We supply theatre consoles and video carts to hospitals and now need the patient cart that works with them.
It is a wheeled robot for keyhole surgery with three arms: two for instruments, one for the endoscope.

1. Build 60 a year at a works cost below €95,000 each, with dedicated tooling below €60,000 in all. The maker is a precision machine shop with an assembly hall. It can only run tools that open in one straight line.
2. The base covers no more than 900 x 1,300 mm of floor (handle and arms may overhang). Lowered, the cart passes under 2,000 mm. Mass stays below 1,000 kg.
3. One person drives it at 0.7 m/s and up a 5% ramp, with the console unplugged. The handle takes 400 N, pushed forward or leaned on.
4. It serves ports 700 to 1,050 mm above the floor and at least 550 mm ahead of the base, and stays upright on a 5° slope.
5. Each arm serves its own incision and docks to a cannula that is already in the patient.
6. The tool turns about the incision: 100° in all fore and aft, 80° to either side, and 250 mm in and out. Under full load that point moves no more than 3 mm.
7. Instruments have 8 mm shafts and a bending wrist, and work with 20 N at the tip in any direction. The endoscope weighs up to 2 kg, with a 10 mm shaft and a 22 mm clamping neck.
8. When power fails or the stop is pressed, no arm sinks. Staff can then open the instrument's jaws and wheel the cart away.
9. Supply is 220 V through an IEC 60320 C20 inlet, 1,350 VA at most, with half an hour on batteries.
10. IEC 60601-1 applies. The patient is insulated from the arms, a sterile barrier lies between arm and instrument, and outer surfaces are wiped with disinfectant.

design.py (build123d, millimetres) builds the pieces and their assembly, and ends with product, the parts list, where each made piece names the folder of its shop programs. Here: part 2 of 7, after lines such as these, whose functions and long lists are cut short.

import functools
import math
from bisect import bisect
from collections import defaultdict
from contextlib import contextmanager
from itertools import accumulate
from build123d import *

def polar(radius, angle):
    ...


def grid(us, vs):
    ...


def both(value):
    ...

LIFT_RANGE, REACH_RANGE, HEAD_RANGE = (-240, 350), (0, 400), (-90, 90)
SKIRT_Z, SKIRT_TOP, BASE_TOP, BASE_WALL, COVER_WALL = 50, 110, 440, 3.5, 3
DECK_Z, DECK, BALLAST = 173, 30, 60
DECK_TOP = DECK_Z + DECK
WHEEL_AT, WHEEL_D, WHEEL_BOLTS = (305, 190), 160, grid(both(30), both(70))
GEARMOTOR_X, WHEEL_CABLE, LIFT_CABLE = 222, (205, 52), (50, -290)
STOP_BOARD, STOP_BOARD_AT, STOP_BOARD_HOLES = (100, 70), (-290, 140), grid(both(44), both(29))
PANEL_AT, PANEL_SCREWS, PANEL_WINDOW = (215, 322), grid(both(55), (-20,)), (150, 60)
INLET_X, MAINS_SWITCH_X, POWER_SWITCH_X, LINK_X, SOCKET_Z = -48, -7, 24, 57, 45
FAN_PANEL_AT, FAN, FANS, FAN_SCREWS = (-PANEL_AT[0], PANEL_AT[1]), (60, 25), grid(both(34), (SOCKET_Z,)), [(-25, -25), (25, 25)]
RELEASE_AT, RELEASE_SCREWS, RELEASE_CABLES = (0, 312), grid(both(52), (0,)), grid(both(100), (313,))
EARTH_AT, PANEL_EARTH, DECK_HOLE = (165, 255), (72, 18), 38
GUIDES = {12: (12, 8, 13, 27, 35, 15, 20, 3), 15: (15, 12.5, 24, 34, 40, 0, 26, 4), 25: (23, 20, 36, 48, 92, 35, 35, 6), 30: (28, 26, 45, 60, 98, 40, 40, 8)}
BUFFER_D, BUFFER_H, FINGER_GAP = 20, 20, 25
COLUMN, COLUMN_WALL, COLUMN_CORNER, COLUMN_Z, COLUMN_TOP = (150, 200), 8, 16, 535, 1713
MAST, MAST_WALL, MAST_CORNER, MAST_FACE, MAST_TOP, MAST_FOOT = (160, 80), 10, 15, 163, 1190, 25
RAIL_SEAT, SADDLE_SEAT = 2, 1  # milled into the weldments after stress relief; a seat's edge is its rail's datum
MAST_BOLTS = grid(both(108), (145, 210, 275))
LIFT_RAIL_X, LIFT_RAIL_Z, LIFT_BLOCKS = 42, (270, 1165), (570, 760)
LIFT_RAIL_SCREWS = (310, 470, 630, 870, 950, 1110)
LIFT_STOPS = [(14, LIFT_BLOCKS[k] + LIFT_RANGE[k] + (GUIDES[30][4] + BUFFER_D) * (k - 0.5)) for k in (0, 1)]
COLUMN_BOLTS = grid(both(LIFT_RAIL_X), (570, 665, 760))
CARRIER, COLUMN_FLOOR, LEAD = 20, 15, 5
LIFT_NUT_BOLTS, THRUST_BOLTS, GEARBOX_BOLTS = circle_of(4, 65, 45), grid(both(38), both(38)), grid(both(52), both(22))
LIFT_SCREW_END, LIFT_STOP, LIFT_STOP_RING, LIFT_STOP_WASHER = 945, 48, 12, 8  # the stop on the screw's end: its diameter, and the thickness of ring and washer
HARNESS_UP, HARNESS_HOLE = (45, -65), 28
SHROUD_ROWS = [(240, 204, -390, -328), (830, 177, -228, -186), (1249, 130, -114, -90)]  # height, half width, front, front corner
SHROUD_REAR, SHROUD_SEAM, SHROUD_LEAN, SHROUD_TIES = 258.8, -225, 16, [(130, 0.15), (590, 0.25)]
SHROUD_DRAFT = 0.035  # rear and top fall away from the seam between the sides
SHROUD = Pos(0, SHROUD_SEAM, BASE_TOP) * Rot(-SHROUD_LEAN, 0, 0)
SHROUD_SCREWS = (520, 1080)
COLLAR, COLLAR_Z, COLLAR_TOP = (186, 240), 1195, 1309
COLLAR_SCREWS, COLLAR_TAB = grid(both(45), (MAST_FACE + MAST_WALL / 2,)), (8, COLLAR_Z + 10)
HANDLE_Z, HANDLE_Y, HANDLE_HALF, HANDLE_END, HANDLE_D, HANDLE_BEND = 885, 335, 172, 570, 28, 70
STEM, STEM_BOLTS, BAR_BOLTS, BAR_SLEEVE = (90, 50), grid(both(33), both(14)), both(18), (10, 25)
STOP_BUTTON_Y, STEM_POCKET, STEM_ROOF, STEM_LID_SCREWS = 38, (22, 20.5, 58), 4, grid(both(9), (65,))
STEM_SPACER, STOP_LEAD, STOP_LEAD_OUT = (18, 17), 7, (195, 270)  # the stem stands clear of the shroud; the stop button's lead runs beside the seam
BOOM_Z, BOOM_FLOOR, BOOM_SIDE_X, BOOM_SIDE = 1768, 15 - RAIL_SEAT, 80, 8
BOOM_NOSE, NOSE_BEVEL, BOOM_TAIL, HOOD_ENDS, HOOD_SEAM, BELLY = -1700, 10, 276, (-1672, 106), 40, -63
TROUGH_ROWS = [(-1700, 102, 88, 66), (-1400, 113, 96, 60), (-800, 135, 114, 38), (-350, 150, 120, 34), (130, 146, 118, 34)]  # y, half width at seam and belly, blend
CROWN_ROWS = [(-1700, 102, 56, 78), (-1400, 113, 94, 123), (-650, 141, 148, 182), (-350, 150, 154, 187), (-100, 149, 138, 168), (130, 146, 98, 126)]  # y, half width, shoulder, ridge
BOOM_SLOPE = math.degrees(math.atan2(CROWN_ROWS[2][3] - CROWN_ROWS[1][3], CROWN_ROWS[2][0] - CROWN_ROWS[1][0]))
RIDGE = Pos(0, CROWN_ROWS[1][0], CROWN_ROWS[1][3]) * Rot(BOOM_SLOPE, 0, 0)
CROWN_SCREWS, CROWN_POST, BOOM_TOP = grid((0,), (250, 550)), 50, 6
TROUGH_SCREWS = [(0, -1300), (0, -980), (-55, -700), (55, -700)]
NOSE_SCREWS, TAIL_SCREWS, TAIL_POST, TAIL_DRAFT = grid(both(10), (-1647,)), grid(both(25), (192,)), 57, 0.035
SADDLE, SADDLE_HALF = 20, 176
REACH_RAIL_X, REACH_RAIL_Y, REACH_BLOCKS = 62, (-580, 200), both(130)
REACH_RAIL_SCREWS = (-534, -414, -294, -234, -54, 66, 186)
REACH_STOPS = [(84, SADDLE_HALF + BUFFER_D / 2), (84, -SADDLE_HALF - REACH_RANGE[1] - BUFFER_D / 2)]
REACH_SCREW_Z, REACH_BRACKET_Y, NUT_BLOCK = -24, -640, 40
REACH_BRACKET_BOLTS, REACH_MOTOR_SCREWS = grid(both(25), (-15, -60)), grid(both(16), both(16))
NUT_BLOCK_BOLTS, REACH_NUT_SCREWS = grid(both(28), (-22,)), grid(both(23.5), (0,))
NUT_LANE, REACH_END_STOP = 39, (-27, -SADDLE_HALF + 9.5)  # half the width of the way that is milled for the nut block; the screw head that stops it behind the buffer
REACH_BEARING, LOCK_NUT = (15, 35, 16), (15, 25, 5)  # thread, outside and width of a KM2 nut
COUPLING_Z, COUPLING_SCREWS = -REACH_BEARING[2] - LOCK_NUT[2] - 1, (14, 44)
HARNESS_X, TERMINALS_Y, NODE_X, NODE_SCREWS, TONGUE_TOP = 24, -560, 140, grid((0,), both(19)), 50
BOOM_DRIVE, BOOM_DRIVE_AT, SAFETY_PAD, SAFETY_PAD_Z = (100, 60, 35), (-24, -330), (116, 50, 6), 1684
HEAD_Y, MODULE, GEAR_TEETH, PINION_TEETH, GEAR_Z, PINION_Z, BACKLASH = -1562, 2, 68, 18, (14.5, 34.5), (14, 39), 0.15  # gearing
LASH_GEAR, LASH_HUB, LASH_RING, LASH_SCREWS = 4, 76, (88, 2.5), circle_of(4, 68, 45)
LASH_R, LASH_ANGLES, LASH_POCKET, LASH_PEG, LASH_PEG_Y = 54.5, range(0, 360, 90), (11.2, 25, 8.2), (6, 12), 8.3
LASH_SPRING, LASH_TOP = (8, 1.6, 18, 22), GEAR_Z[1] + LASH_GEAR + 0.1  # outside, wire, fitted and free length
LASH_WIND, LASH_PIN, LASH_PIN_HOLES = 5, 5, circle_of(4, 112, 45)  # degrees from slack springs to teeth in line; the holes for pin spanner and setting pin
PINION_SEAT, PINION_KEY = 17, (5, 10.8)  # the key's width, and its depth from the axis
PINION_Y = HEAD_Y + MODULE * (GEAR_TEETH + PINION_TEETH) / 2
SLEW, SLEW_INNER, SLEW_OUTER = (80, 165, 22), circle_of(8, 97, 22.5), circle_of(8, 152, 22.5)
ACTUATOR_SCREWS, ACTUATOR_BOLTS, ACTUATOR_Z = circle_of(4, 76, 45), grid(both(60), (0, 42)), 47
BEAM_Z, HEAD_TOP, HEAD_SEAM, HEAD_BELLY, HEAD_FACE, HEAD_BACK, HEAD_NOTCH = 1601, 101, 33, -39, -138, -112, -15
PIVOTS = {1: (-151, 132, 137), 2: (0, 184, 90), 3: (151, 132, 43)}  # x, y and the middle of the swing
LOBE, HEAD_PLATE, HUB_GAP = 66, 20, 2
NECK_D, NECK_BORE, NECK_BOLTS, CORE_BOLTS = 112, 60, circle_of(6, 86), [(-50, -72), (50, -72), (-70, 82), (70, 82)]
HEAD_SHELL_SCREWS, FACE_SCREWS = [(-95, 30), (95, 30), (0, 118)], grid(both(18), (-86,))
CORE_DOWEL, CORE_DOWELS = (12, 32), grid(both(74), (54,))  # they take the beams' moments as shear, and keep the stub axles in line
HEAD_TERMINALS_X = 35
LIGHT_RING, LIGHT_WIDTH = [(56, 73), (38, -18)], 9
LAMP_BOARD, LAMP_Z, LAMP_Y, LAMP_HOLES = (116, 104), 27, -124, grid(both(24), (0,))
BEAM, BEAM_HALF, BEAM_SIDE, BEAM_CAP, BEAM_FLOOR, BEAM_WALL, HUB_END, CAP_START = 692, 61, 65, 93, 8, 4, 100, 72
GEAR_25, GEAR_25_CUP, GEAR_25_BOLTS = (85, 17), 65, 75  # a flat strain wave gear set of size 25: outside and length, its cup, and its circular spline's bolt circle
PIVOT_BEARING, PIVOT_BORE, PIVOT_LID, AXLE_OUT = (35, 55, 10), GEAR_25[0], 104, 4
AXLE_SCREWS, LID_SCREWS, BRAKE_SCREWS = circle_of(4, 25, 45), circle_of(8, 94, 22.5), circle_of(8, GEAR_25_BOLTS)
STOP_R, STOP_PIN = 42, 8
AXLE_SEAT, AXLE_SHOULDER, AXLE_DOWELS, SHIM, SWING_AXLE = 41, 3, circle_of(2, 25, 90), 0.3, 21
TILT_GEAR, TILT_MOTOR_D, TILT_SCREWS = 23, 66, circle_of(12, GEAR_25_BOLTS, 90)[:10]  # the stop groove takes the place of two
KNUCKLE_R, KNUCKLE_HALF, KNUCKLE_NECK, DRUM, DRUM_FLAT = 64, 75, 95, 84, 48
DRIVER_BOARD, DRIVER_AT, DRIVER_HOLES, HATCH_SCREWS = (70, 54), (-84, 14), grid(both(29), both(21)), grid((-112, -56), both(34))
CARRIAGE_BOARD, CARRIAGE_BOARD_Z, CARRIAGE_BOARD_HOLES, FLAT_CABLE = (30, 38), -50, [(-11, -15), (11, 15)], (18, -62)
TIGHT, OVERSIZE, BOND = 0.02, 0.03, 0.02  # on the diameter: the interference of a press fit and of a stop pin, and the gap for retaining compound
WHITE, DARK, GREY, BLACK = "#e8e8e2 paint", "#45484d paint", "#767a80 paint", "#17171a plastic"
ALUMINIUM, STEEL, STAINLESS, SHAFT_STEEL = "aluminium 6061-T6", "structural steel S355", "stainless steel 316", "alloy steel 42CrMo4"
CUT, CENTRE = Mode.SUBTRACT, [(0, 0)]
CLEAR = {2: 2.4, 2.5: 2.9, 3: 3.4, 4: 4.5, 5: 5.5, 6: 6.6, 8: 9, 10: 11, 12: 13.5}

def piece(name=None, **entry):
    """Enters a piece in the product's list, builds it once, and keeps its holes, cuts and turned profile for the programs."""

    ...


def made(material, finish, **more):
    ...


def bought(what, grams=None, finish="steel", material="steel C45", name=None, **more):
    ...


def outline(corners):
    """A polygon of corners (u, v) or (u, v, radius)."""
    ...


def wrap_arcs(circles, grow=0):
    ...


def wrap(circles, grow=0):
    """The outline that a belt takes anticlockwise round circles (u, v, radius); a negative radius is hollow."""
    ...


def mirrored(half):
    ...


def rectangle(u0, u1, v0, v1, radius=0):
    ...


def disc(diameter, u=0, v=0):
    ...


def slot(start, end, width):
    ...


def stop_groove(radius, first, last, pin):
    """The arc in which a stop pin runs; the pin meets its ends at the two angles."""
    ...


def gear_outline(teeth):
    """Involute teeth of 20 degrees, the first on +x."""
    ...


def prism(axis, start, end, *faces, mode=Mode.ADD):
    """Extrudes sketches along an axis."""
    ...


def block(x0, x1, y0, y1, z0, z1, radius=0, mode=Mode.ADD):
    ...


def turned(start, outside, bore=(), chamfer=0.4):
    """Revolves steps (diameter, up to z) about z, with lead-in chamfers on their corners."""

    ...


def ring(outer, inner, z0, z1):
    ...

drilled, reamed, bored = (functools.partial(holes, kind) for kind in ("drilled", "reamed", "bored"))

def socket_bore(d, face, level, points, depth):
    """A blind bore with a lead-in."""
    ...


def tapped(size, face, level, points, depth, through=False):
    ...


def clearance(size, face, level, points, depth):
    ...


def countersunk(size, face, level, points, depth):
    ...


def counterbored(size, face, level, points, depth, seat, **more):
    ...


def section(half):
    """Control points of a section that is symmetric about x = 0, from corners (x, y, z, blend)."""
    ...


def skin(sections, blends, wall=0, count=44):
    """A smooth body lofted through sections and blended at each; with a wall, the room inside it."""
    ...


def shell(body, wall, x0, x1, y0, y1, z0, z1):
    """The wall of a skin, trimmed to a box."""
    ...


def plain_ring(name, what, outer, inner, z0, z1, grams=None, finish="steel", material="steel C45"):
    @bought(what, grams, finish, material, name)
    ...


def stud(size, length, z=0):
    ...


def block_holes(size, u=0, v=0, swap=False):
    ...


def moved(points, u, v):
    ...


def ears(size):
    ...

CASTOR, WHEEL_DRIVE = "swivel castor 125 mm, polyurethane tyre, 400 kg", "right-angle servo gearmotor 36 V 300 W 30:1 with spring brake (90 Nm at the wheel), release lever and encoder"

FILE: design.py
@bought(WHEEL_DRIVE, 6500, "#25272a paint", "aluminium A380")
def make_wheel_motor():
    top = DECK_Z - WHEEL_D / 2
    with BuildPart() as part:
        block(-22, 22, -75, 45, -32, top - 8, 6)
        block(-41, 41, -112, 52, top - 8, top, 6)
        prism("Y", -245, -75, disc(76, 0, 6))
        prism("X", -22, 22, disc(25.1), mode=CUT)
        clearance(8, "-Z", top - 8, moved(WHEEL_BOLTS, 0, -30), 8)
    return part.part


@bought(WHEEL_DRIVE, 500)
def make_wheel_shaft():
    with BuildPart() as part:
        turned(-22, [(25, 22.2), (32, WHEEL_AT[0] - GEARMOTOR_X - 25), (25, WHEEL_AT[0] - GEARMOTOR_X + 25)], chamfer=0)
        block(0, 15.5, -4, 4, 63, 103)
        tapped(8, "+Z", WHEEL_AT[0] - GEARMOTOR_X + 25, [(0, 0)], 20)
    return part.part


@bought("drive wheel 160 x 50, polyurethane on steel, bore 25 with keyway", 3600, "#3a3c40 plastic", "TPU")
def make_drive_wheel():
    with BuildPart() as part:
        turned(-25, [(WHEEL_D, 25)], [(25.02, 25)], 3)
        block(0, 15.8, -4.02, 4.02, -25, 25, mode=CUT)
    return part.part


make_wheel_washer = plain_ring("Wheel washer", "shaft end washer 9 x 40 x 4", 40, 9, 0, 4)


@functools.cache
def electric_box(name, what, grams, size):
    x, y = size[0] / 2, size[1] / 2

    @bought(what, grams, "aluminium", "aluminium 5052-H32", name)
    def make_box():
        with BuildPart() as part:
            block(-x - 13, x + 13, -y, y, 0, 2)
            block(-x, x, -y, y, 2, size[2], 3)
            block(-0.7 * x, 0.7 * x, y - 12, y, size[2] - 12, size[2], mode=CUT)  # the row of sockets
            clearance(4, "+Z", 2, ears(size), 2)
        return part.part

    return make_box


PANEL_CUTOUTS = {"inlet": (INLET_X, 48, 28), "switch": (MAINS_SWITCH_X, 22, 30), "power": (POWER_SWITCH_X, 22, 30), "link": (LINK_X, 24, 24)}


def cutout(which, grow=0):
    x, width, height = PANEL_CUTOUTS[which]
    return rectangle(x - width / 2 - grow, x + width / 2 + grow, SOCKET_Z - height / 2 - grow, SOCKET_Z + height / 2 + grow, 1.5)


def fan_screws():
    return [p for centre in FANS for p in moved(FAN_SCREWS, *centre)]


def rear_openings():
    return [cutout(which) for which in PANEL_CUTOUTS] + [disc(CLEAR[4], *PANEL_EARTH)]


def fan_openings():
    """Slots too narrow for a finger."""
    half = lambda x: round(math.sqrt(25**2 - x**2))
    grille = [slot((x + u, z - half(u)), (x + u, z + half(u)), 5) for x, z in FANS for u in range(-21, 22, 7)]
    return grille + [disc(CLEAR[4], *p) for p in fan_screws()]


def bent_panel(openings):
    prism("X", -82, 82, outline([(-34, 0), (2, 0, 4), (2, 82), (0, 82), (0, 2, 2), (-34, 2)]))
    prism("Y", 0, 2, *openings, mode=CUT)
    clearance(4, "+Z", 2, PANEL_SCREWS, 2)


@made("steel DC01", DARK)
def make_rear_panel():
    with BuildPart() as part:
        bent_panel(rear_openings())
    return part.part


@made("steel DC01", DARK)
def make_fan_panel():
    with BuildPart() as part:
        bent_panel(fan_openings())
    return part.part


@bought("axial fan 60 x 25, 24 V 2 W, 35 m3/h", 65, BLACK, "PBT-GF30")
def make_fan():
    with BuildPart() as part:
        prism("Y", -FAN[1], 0, rectangle(*both(FAN[0] / 2), *both(FAN[0] / 2), 4))
        prism("Y", -FAN[1], 0, *(disc(4.3, *p) for p in grid(*zip(*FAN_SCREWS))), *(Rot(0, 0, a) * outline([(2, 15), (2, 28), (12, 26), (24, 15), (28, 2), (15, 2)]) for a in range(0, 360, 90)), mode=CUT)
    return part.part


@bought("latching brake release lever in a recessed dish, for two Bowden cables", 380, BLACK, "PA6-GF30")
def make_release_lever():  # drawn as one piece
    with BuildPart() as part:
        block(-60, 60, -12, 12, 0, 3)
        block(-44, 44, -12, 10, 3, 82)
        prism("Y", 10, 12, rectangle(-82, 82, 3, 82))
        prism("Y", -8, 12, rectangle(-40, 40, SOCKET_Z - 24, SOCKET_Z + 24, 8), mode=CUT)
        prism("Y", 4, 12, rectangle(-40, 20, SOCKET_Z - 7, SOCKET_Z + 7, 4) + rectangle(-44, -30, SOCKET_Z - 7, SOCKET_Z + 7))
        clearance(4, "+Z", 3, RELEASE_SCREWS, 3)
    return part.part


make_earth_terminal = plain_ring("Earth terminal", "M4 ring terminal with toothed washer, for 2.5 mm2", 9, 4.3, 0, 2, None, "zinc steel", "brass C260")


def panel_part(name, what, which, depth, grams):
    @bought(what, grams, BLACK, "PA6 V0", name)
    def make_socket():
        with BuildPart() as part:
            prism("Y", -depth, 2, cutout(which, -0.15))
            prism("Y", 2, 5, cutout(which, 2))
            prism("Y", -0.3 * depth, 5, cutout(which, -4), mode=CUT)
            for z in both(PANEL_CUTOUTS[which][2] / 2 - 0.15):
                prism("X", PANEL_CUTOUTS[which][0] - 4, PANEL_CUTOUTS[which][0] + 4, outline([(-0.05, SOCKET_Z + z), (-0.05, SOCKET_Z + z + math.copysign(0.6, z)), (-5, SOCKET_Z + z)]))
        return part.part

    return make_socket


make_mains_inlet = panel_part("Mains inlet", "snap-in IEC 60320 C20 inlet 250 V 16 A with mains filter and two fuses", "inlet", 55, 160)
make_mains_switch = panel_part("Mains switch", "snap-in two-pole rocker switch 250 V 16 A", "switch", 25, 15)
make_power_switch = panel_part("Power switch", "snap-in on/off rocker switch 48 V 2 A with a guard", "power", 25, 15)
make_link_socket = panel_part("Link socket", "snap-in hybrid socket for console link, stop loop and video", "link", 28, 30)


BOARDS = {
    "stop": (STOP_BOARD, 3, STOP_BOARD_HOLES, 3.2),
    "lamp": (LAMP_BOARD, 14, LAMP_HOLES, 3.2),
    "driver": (DRIVER_BOARD, 5, DRIVER_HOLES, 3.2),
    "carriage": (CARRIAGE_BOARD, 2, CARRIAGE_BOARD_HOLES, 2.7),
}  # size, corner radius, holes and their diameter


def bare_board(size, radius, mounts, hole):
    block(*both(size[0] / 2), *both(size[1] / 2), 0, 1.6, radius)
    drilled(hole, "+Z", 1.6, mounts, 1.6)


@made("FR4", "green")
def make_stop_board():
    with BuildPart() as part:
        bare_board(*BOARDS["stop"])
    return part.part


# ---------------------------------------------------------------- mast, column and shroud

LIFT_MOTOR = "servo motor 36 V 400 W with spring brake, multi-turn encoder and 5:1 right-angle gearbox"
LIFT_SCREW, THRUST = "ball screw 32 x 5 with flange nut and safety nut", "flanged fixed bearing 25 mm, paired angular-contact thrust bearings"


@made(STEEL, DARK)
def make_mast_foot():
    with BuildPart() as part:
        block(-130, 130, 125, 295, 0, MAST_FOOT, 12)
        prism("Z", 0, MAST_FOOT, disc(30, 0, MAST_FACE + MAST[1] / 2), mode=CUT)
        clearance(12, "+Z", MAST_FOOT, MAST_BOLTS, MAST_FOOT)
    return part.part


def rail_seat(size, x, span):
    half = GUIDES[size][0] / 2
    return rectangle(x - half, x + half + 1, span[0] - 5, span[1] + 5, 4)


def box_tube(size, wall, radius, y, z0, z1):
    block(*both(size[0] / 2), y - size[1] / 2, y + size[1] / 2, z0, z1, radius)
    block(*both(size[0] / 2 - wall), y - size[1] / 2 + wall, y + size[1] / 2 - wall, z0, z1, radius - wall, CUT)


@made(STEEL, DARK)
def make_mast():
    back = MAST_FACE + MAST[1]
    with BuildPart() as part:
        box_tube(MAST, MAST_WALL, MAST_CORNER, MAST_FACE + MAST[1] / 2, DECK_TOP + MAST_FOOT, MAST_TOP)
        prism("Y", MAST_FACE, MAST_FACE + RAIL_SEAT, *(rail_seat(30, x, LIFT_RAIL_Z) for x in both(LIFT_RAIL_X)), mode=CUT)
        tapped(8, "-Y", MAST_FACE + RAIL_SEAT, grid(both(LIFT_RAIL_X), LIFT_RAIL_SCREWS), MAST_WALL - RAIL_SEAT, True)
        tapped(6, "-Y", MAST_FACE, LIFT_STOPS, MAST_WALL, True)
        tapped(4, "+Y", back, grid(both(25), SHROUD_SCREWS), MAST_WALL, True)
        tapped(8, "+Y", back, moved(STEM_BOLTS, 0, HANDLE_Z), MAST_WALL, True)
        drilled(7, "+Y", back, [(STOP_LEAD, HANDLE_Z)], MAST_WALL)
        drilled(7, "-X", -MAST[0] / 2, [STOP_LEAD_OUT], MAST_WALL)
        tapped(4, "+Z", MAST_TOP, COLLAR_SCREWS, 10)
    return part.part


@made(STEEL, "zinc steel")
def make_carrier():
    with BuildPart() as part:
        prism("Y", 0, CARRIER, rectangle(-75, 75, LIFT_BLOCKS[0] - 45, LIFT_BLOCKS[1] + 45, 8))
        counterbored(8, "-Y", 0, [p for x in both(LIFT_RAIL_X) for z in LIFT_BLOCKS for p in block_holes(30, x, z)], CARRIER, 9)
        tapped(10, "-Y", 0, COLUMN_BOLTS, CARRIER, True)
    return part.part


@made(STEEL, WHITE)
def make_column():
    with BuildPart() as part:
        box_tube(COLUMN, COLUMN_WALL, COLUMN_CORNER, 0, COLUMN_Z, COLUMN_TOP)
        clearance(10, "+Y", COLUMN[1] / 2, COLUMN_BOLTS, COLUMN_WALL)
        drilled(7, "+Y", COLUMN[1] / 2, [(0, SAFETY_PAD_Z)], COLUMN_WALL)
        drilled(20, "-Y", -COLUMN[1] / 2, COLUMN_BOLTS, COLUMN_WALL)  # ways in for the bolts and the driver
    return part.part


@made(STEEL, WHITE)
def make_column_floor():
    with BuildPart() as part:
        block(*both(COLUMN[0] / 2 + 7), -COLUMN[1] / 2 - 7, COLUMN[1] / 2 - 1, -COLUMN_FLOOR, 0, 16)
        prism("Z", -COLUMN_FLOOR, 0, disc(50.6), disc(HARNESS_HOLE, *HARNESS_UP), mode=CUT)
        tapped(8, "-Z", -COLUMN_FLOOR, LIFT_NUT_BOLTS, COLUMN_FLOOR, True)
    return part.part


@made(STEEL, WHITE)
def make_saddle():
    with BuildPart() as part:
        block(-90, 90, *both(SADDLE_HALF), 0, SADDLE, 10)
        prism("Z", 0, SADDLE, disc(HARNESS_HOLE, HARNESS_X, 0), mode=CUT)
        edge = REACH_RAIL_X - GUIDES[25][3] / 2
        prism("Z", SADDLE - SADDLE_SEAT, SADDLE, *(rectangle(*sorted((side * edge, side * 100)), *both(SADDLE_HALF + 10)) for side in (-1, 1)), mode=CUT)
        counterbored(6, "-Z", 0, [p for x in both(REACH_RAIL_X) for y in REACH_BLOCKS for p in block_holes(25, x, y)], SADDLE - SADDLE_SEAT, 6.5)
        tapped(6, "-Y", -SADDLE_HALF, [(x, BOOM_Z + REACH_SCREW_Z + z - COLUMN_TOP) for x, z in NUT_BLOCK_BOLTS], 16)
    return part.part


@bought("self-adhesive pressure-sensitive safety pad 24 V, with sheathed lead", 40, WHITE, "TPU")
def make_safety_pad():  # on the column's back, it stops the reach if a hand is caught under the boom's tail
    width, height, thick = SAFETY_PAD
    with BuildPart() as part:
        block(*both(width / 2), *both(height / 2), 0, thick, 6)
        prism("Z", -COLUMN_WALL - 1, 0, disc(6.8))
    return part.part


@bought(THRUST, 1700, "blackened steel")
def make_thrust_housing():
    with BuildPart() as part:
        block(-48, 48, -48, 48, 0, 15, 8)
        prism("Z", 15, 45, disc(80))
        prism("Z", 0, 45, disc(40.1), mode=CUT)
        clearance(8, "+Z", 15, THRUST_BOLTS, 15)
    return part.part


make_thrust_sleeve = plain_ring("Thrust sleeve", THRUST, 40, 25, 0, 47, 280)


@bought(LIFT_MOTOR, 5200, "#25272a paint", "aluminium A380")
def make_lift_motor():
    with BuildPart() as part:
        block(-64, 64, -42, 42, -10, 0, 6)
        block(-40, 40, -70, 42, -90, -10, 6)
        prism("Y", -270, -70, rectangle(-30, 30, -80, -20, 6))
        prism("Z", -90, 0, disc(34.1), mode=CUT)
        clearance(8, "-Z", -10, GEARBOX_BOLTS, 10)
    return part.part


@bought(LIFT_MOTOR, 400)
def make_lift_motor_output():
    with BuildPart() as part:
        ring(34, 20, -90, 0)
        block(0, 13, -3.02, 3.02, -90, 0, mode=CUT)
    return part.part


@bought(LIFT_SCREW, 4700)
def make_lift_screw():
    with BuildPart() as part:
        turned(DECK_Z - 60, [(20 + TIGHT, DECK_TOP), (25.01, DECK_TOP + 47), (32, LIFT_SCREW_END)], chamfer=0.5)
        block(0, 12.5, -3, 3, DECK_Z - 55, DECK_Z - 10)
        tapped(10, "+Z", LIFT_SCREW_END, CENTRE, 22)
    return part.part


make_lift_stop_ring = plain_ring("Lift stop ring", "self-adhesive polyurethane buffer ring 33 x 48 x 12, 92 Shore A", LIFT_STOP, 33, -LIFT_STOP_RING, 0, None, BLACK, "TPU")
make_lift_stop_washer = plain_ring("Lift stop washer", "shaft end washer 11 x 48 x 8", LIFT_STOP, 11, 0, LIFT_STOP_WASHER)  # it keeps the nut on the screw


@bought(LIFT_SCREW, 750)
def make_lift_nut():
    with BuildPart() as part:
        turned(-12, [(80, 0), (50, 60)], [(32.1, 60)])
        clearance(8, "-Z", -12, LIFT_NUT_BOLTS, 12)
    return part.part


@functools.cache
def shroud_body(wall):
    """In the frame of the leaning seam between the dark front and the white sides."""

    def corners(z, half, front, corner, rear=SHROUD_REAR, fall=0):
        plan = [(0.35 * half, front, 50), (half, corner, 28), (half, rear - SHROUD_DRAFT * (half - 5), 60), (5, rear, 4)]
        return [(x, y, z - fall * x, blend) for x, y, blend in plan]

    z, half, front, corner = top = SHROUD_ROWS[-1]
    rows = [*(corners(*row) for row in SHROUD_ROWS[:-1]), corners(*top, fall=SHROUD_DRAFT), corners(z, 20, front + 60, corner + 55, 100)]
    return SHROUD.inverse() * skin([section(r) for r in rows], [0, 130, 55, 0], wall, 70)


def shroud_ties(side):
    """Frames on the inside of the seam, z outward and x up the seam."""
    frames = []
    for along, hollow in SHROUD_TIES:
        at = (SHROUD * Pos(0, 0, along)).position
        (z0, w0, *_), (z1, w1, *_) = SHROUD_ROWS[:2] if at.Z < SHROUD_ROWS[1][0] else SHROUD_ROWS[1:]
        taper = (w0 - w1) / (z1 - z0)
        out = Vector(side, 0, taper).normalized()
        frames.append(Plane(Vector(side * (w0 - taper * (at.Z - z0)), at.Y, at.Z) - out * (COVER_WALL + hollow), out.cross(Vector(0, side, 0)), out).location)
    return frames


def hole_in(frame, size, u, v, level, depth):
    clearance(size, Plane(frame).z_dir, None, [(frame * Pos(u, v, level)).position], depth)


def shroud_side(side):
    half, rear = COLLAR[0] / 2 + 1, COLLAR[1] / 2 + 1
    upright = lambda face: Rot(0, 0, SHROUD_LEAN) * Pos(-SHROUD_SEAM, -BASE_TOP) * face
    behind = lambda x, z: Plane(SHROUD.inverse() * Plane((x * side, SHROUD_REAR, z), z_dir=(0, 1, 0)).location)
    shell(shroud_body, COVER_WALL, *sorted((0.2 * side, 220 * side)), 0, 560, -10, 950)
    prism("X", *sorted((0, half * side)), upright(rectangle(-60, rear, 1215, 1280)), mode=CUT)
    for x, z, d in [(x, z, STEM_SPACER[0] + 1) for x, z in STEM_BOLTS if x > 0] + [(STOP_LEAD, 0, 7)] * (side > 0):
        drilled(d, behind(x, 0).z_dir, None, [behind(x, HANDLE_Z + z).origin], COVER_WALL + 2)
    for z in SHROUD_SCREWS:
        hole_in(behind(25, z).location, 4, 0, 0, 0, COVER_WALL + 1.5)
    for tie in shroud_ties(side):
        hole_in(SHROUD.inverse() * tie, 4, 0, -14 * side, COVER_WALL + 0.5, COVER_WALL + 1)


@made("ABS", WHITE)
def make_shroud_left():
    with BuildPart() as part:
        shroud_side(-1)
    return part.part


@made("ABS", WHITE)
def make_shroud_right():
    with BuildPart() as part:
        shroud_side(1)
    return part.part


@made("ABS", DARK)
def make_shroud_front():
    foot = (SHROUD.inverse() * Pos(0, -COLLAR[1] / 2, COLLAR_Z - 8)).position.Z
    with BuildPart() as part:
        shell(shroud_body, COVER_WALL, -220, 220, -160, -0.3, -45, 950)
        prism("Y", -160, 0, rectangle(*both(COLLAR[0] / 2 + 1), foot, 950, 9), mode=CUT)
        for side in (-1, 1):
            for tie in shroud_ties(side):
                hole_in(SHROUD.inverse() * tie, 4, 0, 14 * side, COVER_WALL + 0.5, COVER_WALL + 1)
    return part.part


@made("aluminium 5052-H32", "aluminium")
def make_shroud_tie():
    with BuildPart() as part:
        block(-25, 25, -24, 24, -4, 0, 4)
        tapped(4, "+Z", 0, grid((0,), both(14)), 4, True)
    return part.part


def collar_half(y0, y1):
    block(*both(COLLAR[0] / 2), *both(COLLAR[1] / 2), COLLAR_Z, COLLAR_TOP, 14)
    block(*both(COLLAR[0] / 2 - 3), *both(COLLAR[1] / 2 - 3), COLLAR_Z, COLLAR_TOP - 4, 11, CUT)
    block(*both(COLUMN[0] / 2 + 1), *both(COLUMN[1] / 2 + 1), COLLAR_Z, COLLAR_TOP, 17, CUT)
    block(-100, 100, y0, y1, COLLAR_Z, COLLAR_TOP, mode=Mode.INTERSECT)


@made("PA12", DARK)
def make_collar_front():
    with BuildPart() as part:
        collar_half(-130, 0)
        for face, side in (("-X", -1), ("+X", 1)):  # tabs inside the rear half
            inner = COLLAR[0] / 2 - 3
            block(*sorted((side * (inner - 9), side * (inner + 1))), -12, 0, COLLAR_Z, COLLAR_Z + 20)
            block(*sorted((side * (inner - 9), side * (inner - 0.3))), 0, 2 * COLLAR_TAB[0], COLLAR_Z, COLLAR_Z + 20)
            bored(4, face, side * (inner - 0.3), [COLLAR_TAB], 7, through=False)
    return part.part


@made("PA12", DARK)
def make_collar_rear():
    with BuildPart() as part:
        collar_half(0, 130)
        block(-58, 58, COLLAR[1] / 2 - 3, MAST_FACE + 15, MAST_TOP, COLLAR_Z + 3)  # foot on the mast
        clearance(4, "+Z", COLLAR_Z + 3, COLLAR_SCREWS, 8)
        for face, x in zip(("-X", "+X"), both(COLLAR[0] / 2)):
            clearance(3, face, x, [COLLAR_TAB], 3)
    return part.part


@made(ALUMINIUM, WHITE)
def make_handle_stem():
    foot, length = STEM_SPACER[1], HANDLE_Y - MAST_FACE - MAST[1]
    with BuildPart() as part:
        prism("X", *both(STEM[0] / 2), outline([(foot, -STEM[1] / 2), (length - 4, -STEM[1] / 2, 6), (length - 4, STEM[1] / 2, 6), (foot, STEM[1] / 2)]))
        prism("X", *both(STEM[0] / 2), disc(HANDLE_D, length, 0), mode=CUT)
        counterbored(8, "+Y", length, STEM_BOLTS, length - foot, length - 52)
        tapped(6, "+Y", length - HANDLE_D / 2 + 0.5, grid(BAR_BOLTS, (0,)), 16)
        drilled(7, "-Y", foot, [(STOP_LEAD, 0)], 6)
        prism("Z", -STEM[1] / 2, STEM[1] / 2 - STEM_ROOF, rectangle(*both(STEM_POCKET[0]), *STEM_POCKET[1:], 8.5), mode=CUT)
        bored(22.3, "-Z", STEM[1] / 2 - STEM_ROOF, [(0, STOP_BUTTON_Y)], STEM_ROOF)
        tapped(3, "-Z", -STEM[1] / 2, STEM_LID_SCREWS, 8)
        drilled(6, "+Y", length - HANDLE_D / 2 + 0.5, CENTRE, 22)  # for the grips' leads
    return part.part


@made("aluminium 5052-H32", WHITE)
def make_stem_lid():
    with BuildPart() as part:
        block(*both(STEM_POCKET[0] + 3), STEM_SPACER[1], STEM_LID_SCREWS[0][1] + 6, -2, 0, 5)
        clearance(3, "+Z", 0, STEM_LID_SCREWS, 2)
    return part.part

make_lead_bush = plain_ring("Lead bush", "nylon insulating sleeve 5 x 6 x 24", 6 - 2 * BOND, 5, -24, 0, None, BLACK, "PA6")
make_stem_spacer = plain_ring("Stem spacer", "steel spacer 8.4 x 18 x 17", STEM_SPACER[0], 8.4, 0, STEM_SPACER[1], None, "zinc steel", "steel")


@made("aluminium 6061-T4", WHITE)
def make_handle_bar():
    reach = HANDLE_END - HANDLE_Y
    with BuildPart() as part:
        with BuildLine() as path:
            FilletPolyline((-HANDLE_HALF, reach), (-HANDLE_HALF, 0), (HANDLE_HALF, 0), (HANDLE_HALF, reach), radius=HANDLE_BEND)
        with BuildSketch(Plane((-HANDLE_HALF, reach, 0), z_dir=(0, -1, 0))):
            Circle(HANDLE_D / 2)
            Circle(HANDLE_D / 2 - 3, mode=CUT)
        sweep(path=path.wire())
        drilled(BAR_SLEEVE[0] + 0.2, "+Y", HANDLE_D / 2, grid(BAR_BOLTS, (0,)), HANDLE_D / 2)  # the screws clamp the near wall through sleeves
        clearance(6, "-Y", -HANDLE_D / 2, grid(BAR_BOLTS, (0,)), HANDLE_D / 2)
        drilled(6, "-Y", -HANDLE_D / 2, CENTRE, HANDLE_D / 2)
    return part.part


make_bar_sleeve = plain_ring("Bar sleeve", "steel spacer 6.4 x 10 x 25", BAR_SLEEVE[0], 6.4, 0, BAR_SLEEVE[1], None, "zinc steel", "steel")


@bought("rubber handle grip for 28 mm tube, with enable strip and push-pull sensor 24 V", 90, "black rubber", "rubber EPDM")
def make_grip():
    with BuildPart() as part:
        turned(-135, [(36, 5)], [(HANDLE_D - 0.8, 0), (0, 5)], 2)
    return part.part


STOP_BUTTON = "emergency stop button IEC 60947-5-5 for a 22.3 hole, with collar and two NC contact blocks 24 V"


@bought(STOP_BUTTON, 25, "#c0281e plastic", "PA6")
def make_stop_button():
    with BuildPart() as part:
        turned(0, [(30, 6), (20, 14), (36, 26)], chamfer=1.5)
        stud(22, 14)
    return part.part


@bought(STOP_BUTTON, 30, BLACK, "PA6")
def make_stop_contacts():
    with BuildPart() as part:
        block(-15, 15, -15, 15, -STEM_ROOF - 38, -STEM_ROOF, 5)
        tapped(22, "+Z", -STEM_ROOF, CENTRE, 12)
    return part.part


# ---------------------------------------------------------------- boom

REACH_MOTOR, REACH_SCREW = "servo motor 36 V 150 W with spring brake and absolute encoder", "ball screw 20 x 5 with flange nut"
ACTUATOR, SLEW_RING = "flat servo actuator 36 V 200 W, strain wave 160:1, with spring brake and absolute encoder", "sealed crossed roller bearing 80 x 165 x 22"


@made(STEEL, DARK)
def make_boom_floor():
    under, thick = -RAIL_SEAT, BOOM_FLOOR + RAIL_SEAT
    with BuildPart() as part:
        prism("Z", under, BOOM_FLOOR, outline(mirrored([(93, -1655, 25), (93, -900), (100, -700), (100, 205, 12)])))
        lightening = [slot((0, y), (0, y + 130), 90) for y in (-1235, -920)]
        prism("Z", under, BOOM_FLOOR, disc(NECK_D + 4, 0, HEAD_Y), disc(28, 0, PINION_Y), slot((HARNESS_X, -REACH_RANGE[1] - 10), (HARNESS_X, 10), 22), *lightening, mode=CUT)
        seats = [rail_seat(25, x, REACH_RAIL_Y) for x in both(REACH_RAIL_X)] + [rectangle(*both(NUT_LANE), REACH_BRACKET_Y - 84, REACH_END_STOP[1] + 12, 4)]
        prism("Z", under, 0, disc(SLEW[1] + 0.1, 0, HEAD_Y), *seats, mode=CUT)
        clearance(6, "+Z", BOOM_FLOOR, moved(SLEW_OUTER, 0, HEAD_Y), BOOM_FLOOR)
        tapped(6, "-Z", 0, grid(both(REACH_RAIL_X), REACH_RAIL_SCREWS) + moved(REACH_BRACKET_BOLTS, 0, REACH_BRACKET_Y), BOOM_FLOOR, True)
        tapped(6, "-Z", under, REACH_STOPS, thick, True)
        tapped(8, "-Z", 0, [REACH_END_STOP], BOOM_FLOOR, True)
        tapped(8, "+Z", BOOM_FLOOR, moved(ACTUATOR_BOLTS, 0, PINION_Y), thick, True)
        tapped(3, "+Z", BOOM_FLOOR, moved(NODE_SCREWS, 0, TERMINALS_Y), 8)
        tapped(4, "+Z", BOOM_FLOOR, TROUGH_SCREWS + NOSE_SCREWS + TAIL_SCREWS + [(BOOM_DRIVE_AT[0], BOOM_DRIVE_AT[1] + x) for x, _ in ears(BOOM_DRIVE)], thick, True)
    return part.part


@made(STEEL, DARK)
def make_boom_side():
    top = lambda y: CROWN_ROWS[1][3] + (y - CROWN_ROWS[1][0]) * math.tan(math.radians(BOOM_SLOPE)) - CROWN_POST + 4
    with BuildPart() as part:
        prism("Z", 0, BOOM_SIDE, outline([(-1610, BOOM_FLOOR), (180, BOOM_FLOOR), (180, 45, 10), (-150, 125, 100), (-380, top(-380), 100), (-1400, top(-1400), 100), (-1610, 48, 10)]))
        windows = [disc(round(0.5 * (top(y) - BOOM_FLOOR)), y, top(y) / 2 + 2) for y in range(-1150, -300, 160)]
        prism("Z", 0, BOOM_SIDE, *windows, mode=CUT)
    return part.part


@made(STEEL, DARK)
def make_boom_top():
    with BuildPart() as part:
        block(*both(BOOM_SIDE_X), 30, 990, -BOOM_TOP, 0)
        prism("Z", -BOOM_TOP, 0, slot((0, 670), (0, 890), 90), slot((0, 340), (0, 460), 90), mode=CUT)
        tapped(4, "+Z", 0, CROWN_SCREWS, BOOM_TOP, True)
    return part.part


@made(ALUMINIUM, "aluminium")
def make_reach_bracket():
    with BuildPart() as part:
        prism("Y", -80, 0, rectangle(-33, 33, -24, -REACH_SCREW_Z, 3))
        bored(30, "+Y", 0, [(0, 0)], 80)
        bored(REACH_BEARING[1] + BOND, "+Y", 0, [(0, 0)], REACH_BEARING[2], through=False)
        counterbored(6, "-Z", -24, REACH_BRACKET_BOLTS, 48, 20)
        drilled(6, "-Z", -24, [(0, COUPLING_Z - z) for z in COUPLING_SCREWS], 11)
        tapped(3, "-Y", -80, REACH_MOTOR_SCREWS, 8)
    return part.part


@made(ALUMINIUM, "aluminium")
def make_nut_block():
    with BuildPart() as part:
        prism("Y", -NUT_BLOCK, 0, rectangle(-37, 37, -32, 22, 4))
        bored(36, "-Y", -NUT_BLOCK, [(0, 0)], NUT_BLOCK)
        counterbored(6, "-Y", -NUT_BLOCK, NUT_BLOCK_BOLTS, NUT_BLOCK, 12)
        tapped(6, "-Y", -NUT_BLOCK, REACH_NUT_SCREWS, 14)
    return part.part


@bought(REACH_SCREW, 1150)
def make_reach_screw():
    with BuildPart() as part:
        turned(COUPLING_Z - 24, [(12, -REACH_BEARING[2]), (15.01, 0), (20, 470)], chamfer=0.5)
        stud(LOCK_NUT[0], LOCK_NUT[2] + 1, -REACH_BEARING[2])
    return part.part


@bought("bearing lock nut KM2, M15 x 1", 10)
def make_lock_nut():  # set with threadlocker
    thread, outside, width = LOCK_NUT
    with BuildPart() as part:
        turned(0, [(21, 1), (outside, width)], chamfer=0.3)
        tapped(thread, "+Z", width, CENTRE, width, True)
        prism("Z", 0, width, *(Rot(0, 0, angle) * rectangle(outside / 2 - 2, outside, -2, 2) for angle in range(0, 360, 90)), mode=CUT)
    return part.part


@bought(REACH_SCREW, 300)
def make_reach_nut():
    with BuildPart() as part:
        turned(-10, [(58, 0), (36, 38)], [(20.1, 38)])
        block(-30, 30, -22, 22, -10, 38, mode=Mode.INTERSECT)
        clearance(6, "-Z", -10, REACH_NUT_SCREWS, 10)
    return part.part


@bought("bellows coupling 12 to 8 mm, for set screws", 45, "aluminium", ALUMINIUM)
def make_coupling():
    with BuildPart() as part:
        turned(0, [(21, 2), (26, 22), (21, 34), (26, 52)], [(12, 26), (8, 52)])
        tapped(4, "-Y", -13, grid((0,), COUPLING_SCREWS), 10, True)
    return part.part


@bought(REACH_MOTOR, 850, "#25272a paint", "aluminium A380")
def make_reach_motor():
    with BuildPart() as part:
        prism("Z", -6, 0, rectangle(-21, 21, -21, 21, 3) - disc(20))
        turned(-135, [(36, 0), (29.95, 2.5)], [(0, -60), (8.1, 2.5)])
        clearance(3, "-Z", -6, REACH_MOTOR_SCREWS, 6)
    return part.part


@bought(REACH_MOTOR)
def make_reach_motor_shaft():
    with BuildPart() as part:
        prism("Z", -59.9, 28, disc(8))
    return part.part


@bought(SLEW_RING, 1700, material="bearing steel 100Cr6")
def make_slew_outer():
    with BuildPart() as part:
        ring(SLEW[1], 124.1, -SLEW[2], 0)
        tapped(6, "+Z", 0, SLEW_OUTER, SLEW[2], True)
    return part.part


@bought(SLEW_RING, 950, material="bearing steel 100Cr6")
def make_slew_inner():
    with BuildPart() as part:
        turned(-SLEW[2], [(124, -0.5), (NECK_D + 2, 0)], [(SLEW[0], 0)], 0)
        clearance(6, "+Z", 0, SLEW_INNER, SLEW[2])
    return part.part


@made(SHAFT_STEEL, "blackened steel")
def make_head_gear():
    wide, long, deep = LASH_POCKET
    slack = Vector(LASH_R, LASH_PEG_Y).rotate(Axis.Z, LASH_WIND)
    peg_way = slot((LASH_R, LASH_PEG_Y), (slack.X, slack.Y), LASH_PEG[0] + 0.6)
    pocket = (rectangle(LASH_R - wide / 2, LASH_R + wide / 2, *both(long / 2), 1.55) + peg_way).face()
    with BuildPart() as part:
        turned(-3, [(SLEW[0] - 0.03, 0), (NECK_D, GEAR_Z[0]), (MODULE * (GEAR_TEETH + 2), GEAR_Z[1]), (LASH_HUB - 0.06, LASH_TOP)], [(NECK_BORE, LASH_TOP)], 0)
        prism("Z", -3, LASH_TOP, gear_outline(GEAR_TEETH), mode=Mode.INTERSECT)
        prism("Z", GEAR_Z[1] - deep, GEAR_Z[1], *(Rot(0, 0, angle) * pocket for angle in LASH_ANGLES), mode=CUT)
        counterbored(6, "+Z", GEAR_Z[1], SLEW_INNER, GEAR_Z[1], 6.5)
        drilled(LASH_PIN, "+Z", GEAR_Z[1], LASH_PIN_HOLES, 10, through=False)
        tapped(3, "+Z", LASH_TOP, LASH_SCREWS, 7)
    return part.part


def lash_pegs():
    return [moved([polar(LASH_PEG_Y, angle + 90)], *polar(LASH_R, angle))[0] for angle in LASH_ANGLES]


# Four springs of 170 N turn the lash gear against the head gear with 37 Nm, so that the two pinch the pinion's teeth.
# The head has no play under a load that reverses, up to 74 N at a port 500 out; beyond that the head gear's own flanks carry.
# Its pegs drop in behind the slack springs; a pin spanner winds it up, and a setting pin through both gears holds it until the pinion is in.
@made(SHAFT_STEEL, "blackened steel")
def make_lash_gear():
    with BuildPart() as part:
        ring(MODULE * (GEAR_TEETH + 2), LASH_HUB, 0, LASH_GEAR)
        prism("Z", 0, LASH_GEAR, gear_outline(GEAR_TEETH), mode=Mode.INTERSECT)
        reamed(LASH_PEG[0], "+Z", LASH_GEAR, lash_pegs(), LASH_GEAR)
        drilled(LASH_PIN, "+Z", LASH_GEAR, LASH_PIN_HOLES, LASH_GEAR)
    return part.part


@made("spring steel", "steel")
def make_lash_spring():  # drawn as the envelope of its coils
    with BuildPart() as part:
        outer, wire, fitted, _ = LASH_SPRING
        ring(outer, outer - 2 * wire, 0, fitted)
    return part.part


@made(STEEL, "zinc steel")
def make_lash_ring():
    outer, thick = LASH_RING
    with BuildPart() as part:
        prism("Z", 0, thick, disc(outer))
        prism("Z", 0, thick, disc(NECK_BORE - 4), mode=CUT)
        countersunk(3, "+Z", thick, LASH_SCREWS, thick)
    return part.part


@made(SHAFT_STEEL, "blackened steel")
def make_head_pinion():
    low, high = PINION_Z
    with BuildPart() as part:
        turned(low, [(MODULE * (PINION_TEETH + 2), high)], [(PINION_SEAT - TIGHT, high)], 0)
        prism("Z", low, high, gear_outline(PINION_TEETH), mode=Mode.INTERSECT)
        block(0, PINION_KEY[1], *both(PINION_KEY[0] / 2), low, high, mode=CUT)
    return part.part


@made(ALUMINIUM, "aluminium")
def make_actuator_bracket():
    with BuildPart() as part:
        block(-72, 72, -38, 54, ACTUATOR_Z - 8, ACTUATOR_Z, 8)
        for x0, x1 in ((-72, -48), (48, 72)):
            block(x0, x1, -12, 54, BOOM_FLOOR, ACTUATOR_Z - 8, 8)
        bored(44, "-Z", ACTUATOR_Z - 8, [(0, 0)], 8)
        counterbored(8, "+Z", ACTUATOR_Z, ACTUATOR_BOLTS, ACTUATOR_Z - BOOM_FLOOR, 15)
        countersunk(6, "-Z", ACTUATOR_Z - 8, ACTUATOR_SCREWS, 8)
    return part.part


@bought(ACTUATOR, 2300, "#25272a paint", "aluminium A380")
def make_head_actuator():
    with BuildPart() as part:
        turned(ACTUATOR_Z - 5, [(43.95, ACTUATOR_Z), (100, ACTUATOR_Z + 50)], [(30.1, ACTUATOR_Z + 20), (0, ACTUATOR_Z + 50)], 1)
        tapped(6, "-Z", ACTUATOR_Z, ACTUATOR_SCREWS, 14)
    return part.part


@bought(ACTUATOR, 200)
def make_head_actuator_shaft():
    with BuildPart() as part:
        turned(PINION_Z[0], [(PINION_SEAT + TIGHT, PINION_Z[1]), (30, ACTUATOR_Z + 19.9)])
        block(0, 10.5, -2.48, 2.48, PINION_Z[0] + 1, PINION_Z[1] - 1)
        tapped(6, "-Z", PINION_Z[0], CENTRE, 14)
    return part.part


make_pinion_washer = plain_ring("Pinion washer", "shaft end washer 6.6 x 24 x 3", 24, 6.6, -3, 0)


@functools.cache
def trough_body(wall):
    flare = lambda seam, belly: seam + (seam - belly) * 40 / (HOOD_SEAM - BELLY)
    sections = [section([(belly, y, BELLY, blend), (flare(seam, belly), y, HOOD_SEAM + 40, 12)]) for y, seam, belly, blend in TROUGH_ROWS]
    return skin(sections, [130] * len(sections), wall)


@functools.cache
def crown_body(wall):
    sections = [section([(half + 2, y, HOOD_SEAM - 40, 12), (half - 0.05 * (shoulder - HOOD_SEAM), y, shoulder, 26), (42, y, ridge, 28)]) for y, half, shoulder, ridge in CROWN_ROWS]
    return skin(sections, [110] * len(sections), wall)


@made("ABS", "#585b60 paint")
def make_boom_trough():
    with BuildPart() as part:
        shell(trough_body, COVER_WALL, -170, 170, *HOOD_ENDS, -70, HOOD_SEAM - 0.3)
        round_neck = slot((0, HOOD_ENDS[0]), (0, HEAD_Y), NECK_D + 6)  # open ahead, so that it comes off with the head in place
        prism("Z", BELLY - 1, BELLY + 20, round_neck, rectangle(*both(COLUMN[0] / 2 + 4), -REACH_RANGE[1] - COLUMN[1] / 2 - FINGER_GAP, 120, 16), mode=CUT)
        clearance(4, "-Z", BELLY - 0.5, TROUGH_SCREWS, COVER_WALL + 1)
    return part.part


@made("ABS", "#8d9095 paint")
def make_boom_crown():
    with BuildPart() as part:
        shell(crown_body, COVER_WALL, -170, 170, *HOOD_ENDS, HOOD_SEAM, 250)
        for u, v in CROWN_SCREWS:
            hole_in(RIDGE, 4, u, v, 0.5, COVER_WALL + 1)
    return part.part


def hood_section(y, half, belly, blend, shoulder, ridge, inset=0, drop=0, rise=None):
    return section([(belly - inset, y, BELLY + (inset / 2 if rise is None else rise), blend), (half - inset, y, shoulder - 12 - inset / 2 - drop, 20), (half - 12 - inset, y, shoulder + 6 - inset - drop, 14), (42 - inset / 3, y, ridge - inset - drop, 28)])


@functools.cache
def nose_body(wall):
    row = (105, 90, 66, 56, 82)
    rows = [(HOOD_ENDS[0] + 10, 0), (BOOM_NOSE + NOSE_BEVEL, 0), (BOOM_NOSE, NOSE_BEVEL), (BOOM_NOSE, NOSE_BEVEL + 8)]
    return skin([hood_section(y, *row, inset) for y, inset in rows], [0, 3, 3, 0], wall)


@functools.cache
def tail_body(wall):
    row, start = (146, 118, 34, 104, 134), HOOD_ENDS[1] - 10
    sections = [hood_section(y, *row, inset, drop, TAIL_DRAFT * (y - start)) for y, inset, drop in ((start, 0, 0), (205, 8, 28), (BOOM_TAIL, 24, 60))]
    sections.append(hood_section(BOOM_TAIL, *row, 50, 60))
    return skin(sections, [0, 50, 24, 0], wall)


@made("PA12", DARK)
def make_boom_nose():
    with BuildPart() as part:
        shell(nose_body, 2.5, -130, 130, BOOM_NOSE - 1, HOOD_ENDS[0] - 0.5, -80, 120)
        block(-18, 18, BOOM_NOSE + 2, -1641, BOOM_FLOOR, BOOM_FLOOR + 5)
        clearance(4, "+Z", BOOM_FLOOR + 5, NOSE_SCREWS, 5)
    return part.part


@made("ABS", "#8d9095 paint")
def make_boom_tail():
    with BuildPart() as part:
        shell(tail_body, 2.5, -170, 170, HOOD_ENDS[1] + 0.5, BOOM_TAIL + 1, -80, 200)
        gap = COLUMN[1] / 2 + SAFETY_PAD[2] + FINGER_GAP
        prism("Z", BELLY - 1, BELLY + 8, rectangle(*both(COLUMN[0] / 2 + 4), 60, gap, 16), mode=CUT)
        clearance(4, "-Z", -TAIL_POST - 3.5, TAIL_SCREWS, 4.5)
    return part.part


# ---------------------------------------------------------------- head

PLATE_TOP, PLATE_UNDER = BEAM_SIDE + HUB_GAP + HEAD_PLATE, -HUB_GAP - HEAD_PLATE


def head_circles(nose, waist=0):
    x, y, _ = PIVOTS[3]
    half = [(nose - 30, -120, 22), (303 - waist, -106, -200), (x, y, LOBE), (86, 190, -18)]
    return half + [(0, PIVOTS[2][1], LOBE)] + mirrored(half)[4:]


def head_section(z, nose, waist=0, inset=0):
    arcs, points = wrap_arcs(head_circles(nose, waist), -inset), []
    for arc, after in zip(arcs, arcs[1:] + arcs[:1]):
        edge = Edge.make_three_point_arc(*arc)
        steps = 8 if abs(edge.radius - LOBE + inset) < 0.1 else 3
        points += [edge @ (k / steps) for k in range(steps + 1)]
    return [p + Vector(0, 0, z) for p in points]


@functools.cache
def head_top_body(wall):
    return skin([head_section(HEAD_SEAM - 20, 87, 0, -1), head_section(HEAD_TOP, 87, 0, 1), head_section(HEAD_TOP, 87, 0, 14)], [0, 7, 0], wall)


@functools.cache
def head_belly_body(wall):
    return skin([head_section(HEAD_SEAM + 20, 90, 0, -1), head_section(HEAD_BELLY, 68, 6, 1), head_section(HEAD_BELLY, 62, 6, 17)], [0, 16, 0], wall)


@made("ABS", WHITE)
def make_head_top():
    with BuildPart() as part:
        shell(head_top_body, COVER_WALL, -230, 230, HEAD_BACK, 260, HEAD_SEAM + 0.3, 110)
        block(-230, 230, HEAD_NOTCH, 260, 0, BEAM_SIDE + HUB_GAP, mode=CUT)
        prism("Z", HEAD_TOP - 5, HEAD_TOP + 1, disc(NECK_D + 2), mode=CUT)
        countersunk(3, "+Z", HEAD_TOP, HEAD_SHELL_SCREWS, COVER_WALL + 0.5)
    return part.part


@made("ABS", WHITE)
def make_head_belly():
    with BuildPart() as part:
        shell(head_belly_body, COVER_WALL, -230, 230, HEAD_BACK, 260, -50, HEAD_SEAM - 0.3)
        block(-230, 230, HEAD_NOTCH, 260, -HUB_GAP, 60, mode=CUT)
        prism("Z", HEAD_BELLY - 1, HEAD_BELLY + 5, disc(30), mode=CUT)
        countersunk(3, "-Z", HEAD_BELLY, HEAD_SHELL_SCREWS, COVER_WALL + 0.5)
    return part.part


def swing_dowels(x, y):
    return moved([(-v, u) for u, v in AXLE_DOWELS], x, y)


@made(STEEL, WHITE)
def make_head_plate():
    """The upper plate; turned over, it is the lower one."""
    centres = [p[:2] for p in PIVOTS.values()]
    half = [(32, -84, 12), (290, -96, -200), (*PIVOTS[3][:2], 57), (86, 190, -27)]
    with BuildPart() as part:
        prism("Z", 0, HEAD_PLATE, wrap(half + [(0, PIVOTS[2][1], 57)] + mirrored(half)[4:]))
        prism("Z", 0, HEAD_PLATE, disc(NECK_BORE), mode=CUT)
        bored(PIVOT_BEARING[0], "-Z", 0, centres, AXLE_OUT - HUB_GAP, through=False)
        drilled(14, "+Z", HEAD_PLATE, centres, HEAD_PLATE)
        clearance(5, "+Z", HEAD_PLATE, [p for c in centres for p in moved(AXLE_SCREWS, *c)], HEAD_PLATE)
        reamed(5, "+Z", HEAD_PLATE, [p for c in centres for p in swing_dowels(*c)], HEAD_PLATE)
        clearance(8, "-Z", 0, NECK_BOLTS + CORE_BOLTS, HEAD_PLATE)
        reamed(CORE_DOWEL[0], "-Z", 0, CORE_DOWELS, HEAD_PLATE)
        reamed(STOP_PIN, "-Z", 0, [moved([polar(-STOP_R, middle)], x, y)[0] for x, y, middle in PIVOTS.values()], HEAD_PLATE)
        tapped(3, "+Z", HEAD_PLATE, HEAD_SHELL_SCREWS + FACE_SCREWS, 9)
        tapped(3, "-Z", 0, moved(NODE_SCREWS, HEAD_TERMINALS_X, 0), 8)
    return part.part


@made(ALUMINIUM, WHITE)
def make_head_core():
    height = BEAM_SIDE + 2 * HUB_GAP
    with BuildPart() as part:
        prism("Z", 0, height, outline(mirrored([(54, -98, 14), (112, -8, 14), (86, 96, 14), (50, 112, 14)])))
        prism("Z", 0, height, disc(112), mode=CUT)
        tapped(8, "+Z", height, CORE_BOLTS, 20)
        tapped(8, "-Z", 0, CORE_BOLTS, 20)
        reamed(CORE_DOWEL[0], "+Z", height, CORE_DOWELS, height)
        drilled(12, "-Y", -98, [(0, height / 2)], 44)
    return part.part


@made(SHAFT_STEEL, "blackened steel")
def make_head_neck():
    top = BOOM_Z - SLEW[2] - BEAM_Z - PLATE_TOP
    with BuildPart() as part:
        turned(0, [(NECK_D, top), (SLEW[0] - 0.03, top + 3)], [(NECK_BORE, top + 3)], 0.6)
        tapped(6, "+Z", top, SLEW_INNER, 15)
        tapped(8, "-Z", 0, NECK_BOLTS, 18)
    return part.part


def light_outline(grow):
    (top_x, top), (low_x, low), r = *LIGHT_RING, 13
    return wrap([(low_x - 10, low + r, r), (top_x - 15, top - r, r), (15 - top_x, top - r, r), (10 - low_x, low + r, r)], grow)


def light_band(grow):
    return Face(light_outline(grow).outer_wire(), [light_outline(-grow).outer_wire()])


@functools.cache
def face_body(wall):
    at = lambda y, inset: section([(62 - inset, y, -44 + inset, 34), (83 - inset, y, 22, 45), (86 - inset, y, HEAD_TOP - 1 - inset, 10)])
    return skin([at(HEAD_BACK + 8, 0), at(HEAD_FACE + 13, 0), at(HEAD_FACE, 11), at(HEAD_FACE, 20)], [0, 3, 3, 0], wall)


@made("PA12", DARK)
def make_head_face():
    with BuildPart() as part:
        shell(face_body, 2, -100, 100, HEAD_FACE - 1, HEAD_BACK - 0.3, -60, 110)
        prism("Y", HEAD_FACE + 1, HEAD_FACE + 5, light_band(LIGHT_WIDTH / 2 + 2))
        prism("Y", HEAD_FACE - 1, HEAD_FACE + 3, light_band(LIGHT_WIDTH / 2 + 0.2), mode=CUT)
        prism("Y", HEAD_FACE, HEAD_FACE + 5, *(disc(5, *p) for p in lamp_places()), mode=CUT)
        prism("Y", HEAD_FACE + 1, LAMP_Y, *(disc(8, x, LAMP_Z + z) for x, z in LAMP_HOLES))
        prism("Y", HEAD_FACE + 3, LAMP_Y, *(disc(4, x, LAMP_Z + z) for x, z in LAMP_HOLES), mode=CUT)
        block(-26, 26, HEAD_FACE + 1, -80, PLATE_UNDER - 8, PLATE_UNDER - 4)  # its foot under the lower plate
        block(-26, 26, -96, -80, PLATE_UNDER - 4, PLATE_UNDER)
        clearance(3, "-Z", PLATE_UNDER - 8, FACE_SCREWS, 8)
    return part.part


def lamp_places():
    (top_x, top), (low_x, low) = LIGHT_RING
    sides = [(low_x + (top_x - low_x) * share, low + (top - low) * share) for share in (0.25, 0.5, 0.75)]
    return mirrored([(15, low), *sides, (22, top)])


@made("acrylic", "#5cf09a plastic")
def make_light_ring():
    with BuildPart() as part:
        prism("Z", 0, 3, light_band(LIGHT_WIDTH / 2))
    return part.part


@piece("Insert M3", bought="INSERT M3x4")
def make_insert():
    with BuildPart() as part:
        ring(4, 3, -4, 0)
    return part.part


@made("FR4", "green")
def make_lamp_board():
    with BuildPart() as part:
        bare_board(*BOARDS["lamp"])
    return part.part


@made("PA12", WHITE)
def make_laser_cap():
    """It blends into the belly; the laser's cross shines through its slots."""
    edge, blend = NECK_D / 2, 8
    with BuildPart() as part:
        turned(-13, [(NECK_D, 0), (26, 16)], [(0, -10), (20.1, 16)], 2.5)
        revolve(Plane.XZ.location * outline([(edge - 3, 0), (edge - 3, -9.5), (edge, -9.5), (edge, -1, blend), (edge + blend + 1, -1), (edge + blend + 1, 0)]), Axis.Z)
        prism("Z", -13, -9, *(Rot(0, 0, turn) * slot((-26, 0), (26, 0), 2.5) for turn in both(45)), disc(7), mode=CUT)
    return part.part


@bought("cross-line laser module 5 V 1 mW class 2", 40, "blackened steel", ALUMINIUM)
def make_laser():
    with BuildPart() as part:
        turned(-10, [(20, 34)], [(6, -8), (0, 34)])
    return part.part


# ---------------------------------------------------------------- pivot of swing and tilt

# The set-up brakes hold anywhere, and slip under 100 to 200 N at the cannula, so that an arm can be pushed clear without power.
# Those of swing and swivel are small ones, 56 x 14 for 1.3 Nm, on the wave generator of a strain wave gear, which has no play and turns back by hand.
# The swing's gear set is 85 x 17 and bears 150 Nm for a moment; 1.3 Nm x 80 holds 104 Nm.
PIVOT_BRAKE_UNIT = "geared power-off brake 24 V 7 W, 100 Nm: strain wave size 25, 80:1, with a 1.3 Nm spring brake on its input and an absolute output encoder 5 V"
PIVOT_FLOOR, LID_FLANGE = PIVOT_BEARING[2] + 2, 5


def pivot_seat(length, first, last):
    bored(PIVOT_BORE, "+Z", length - LID_FLANGE, CENTRE, length - LID_FLANGE - PIVOT_FLOOR, through=False)
    socket_bore(PIVOT_BEARING[1] - TIGHT, "+Z", PIVOT_FLOOR, CENTRE, PIVOT_BEARING[2])
    prism("Z", 0, 2, disc(50), mode=CUT)
    prism("Z", 0, 6, stop_groove(STOP_R, first, last, STOP_PIN), mode=CUT)
    tapped(4, "+Z", length - LID_FLANGE, LID_SCREWS, 9)


def pivot_axle(top):
    """A stub that carries one bearing. No axle runs through a pivot: its gear lies between two stubs."""
    turned(-AXLE_OUT, [(PIVOT_BEARING[0] + TIGHT, PIVOT_FLOOR), (AXLE_SEAT, top)], [(14, top)])


def driven_axle(top):
    """The screws pass through it into the gear's output, and two dowels at each end carry the torque."""
    pivot_axle(top)
    clearance(5, "+Z", top, AXLE_SCREWS, top + AXLE_OUT)
    reamed(5, "+Z", top, AXLE_DOWELS, top + AXLE_OUT)


@made(SHAFT_STEEL, "steel")
def make_swing_axle():
    with BuildPart() as part:
        driven_axle(SWING_AXLE)
        prism("Z", PIVOT_FLOOR + 0.5, SWING_AXLE, slot((0, 0), (AXLE_SEAT / 2 + 4, 0), 8), mode=CUT)  # the harness leaves here
    return part.part


@made(SHAFT_STEEL, "steel")
def make_tilt_axle():
    with BuildPart() as part:
        driven_axle(PIVOT_FLOOR + AXLE_SHOULDER)
    return part.part


@made(SHAFT_STEEL, "steel")
def make_idle_axle():
    with BuildPart() as part:
        pivot_axle(PIVOT_FLOOR + AXLE_SHOULDER)
        tapped(5, "-Z", -AXLE_OUT, AXLE_SCREWS, 12)
    return part.part


def gear_output(z):
    """The cup of a size 25 gear set, with its boss at that level."""
    turned(z, [(AXLE_SEAT, z + 3), (GEAR_25_CUP, z + GEAR_25[1])])
    tapped(5, "-Z", z, AXLE_SCREWS, 12)
    bored(5, "-Z", z, AXLE_DOWELS, 7.5, through=False)


# The arm weighs on the tilt with 13 to 66 Nm, as it stands, which no spring can match: the knuckle's two buttons drive it up and down.
# The actuator is solid and has no output bearing: an 85 x 17 gear set, and behind it 66 x 36 for a flat motor, its brake and its drive.
TILT_ACTUATOR = "flat servo actuator 24 V 40 W, strain wave gear set size 25, 160:1, 75 Nm, 123 Nm peak, with power-off brake, absolute encoder and CAN drive"


@bought(TILT_ACTUATOR, 900, "blackened steel")
def make_tilt_actuator():
    top = DRUM - 2 * PIVOT_FLOOR - AXLE_SHOULDER - 1
    with BuildPart() as part:
        turned(0, [(PIVOT_BORE - 0.04, TILT_GEAR), (TILT_MOTOR_D, top)], [(GEAR_25_CUP + 0.1, AXLE_SHOULDER + GEAR_25[1] + 0.1), (0, top)], 0.8)
        tapped(4, "-Z", 0, TILT_SCREWS, 10)
    return part.part


@bought(TILT_ACTUATOR, 150)
def make_tilt_output():
    with BuildPart() as part:
        gear_output(AXLE_SHOULDER)
    return part.part
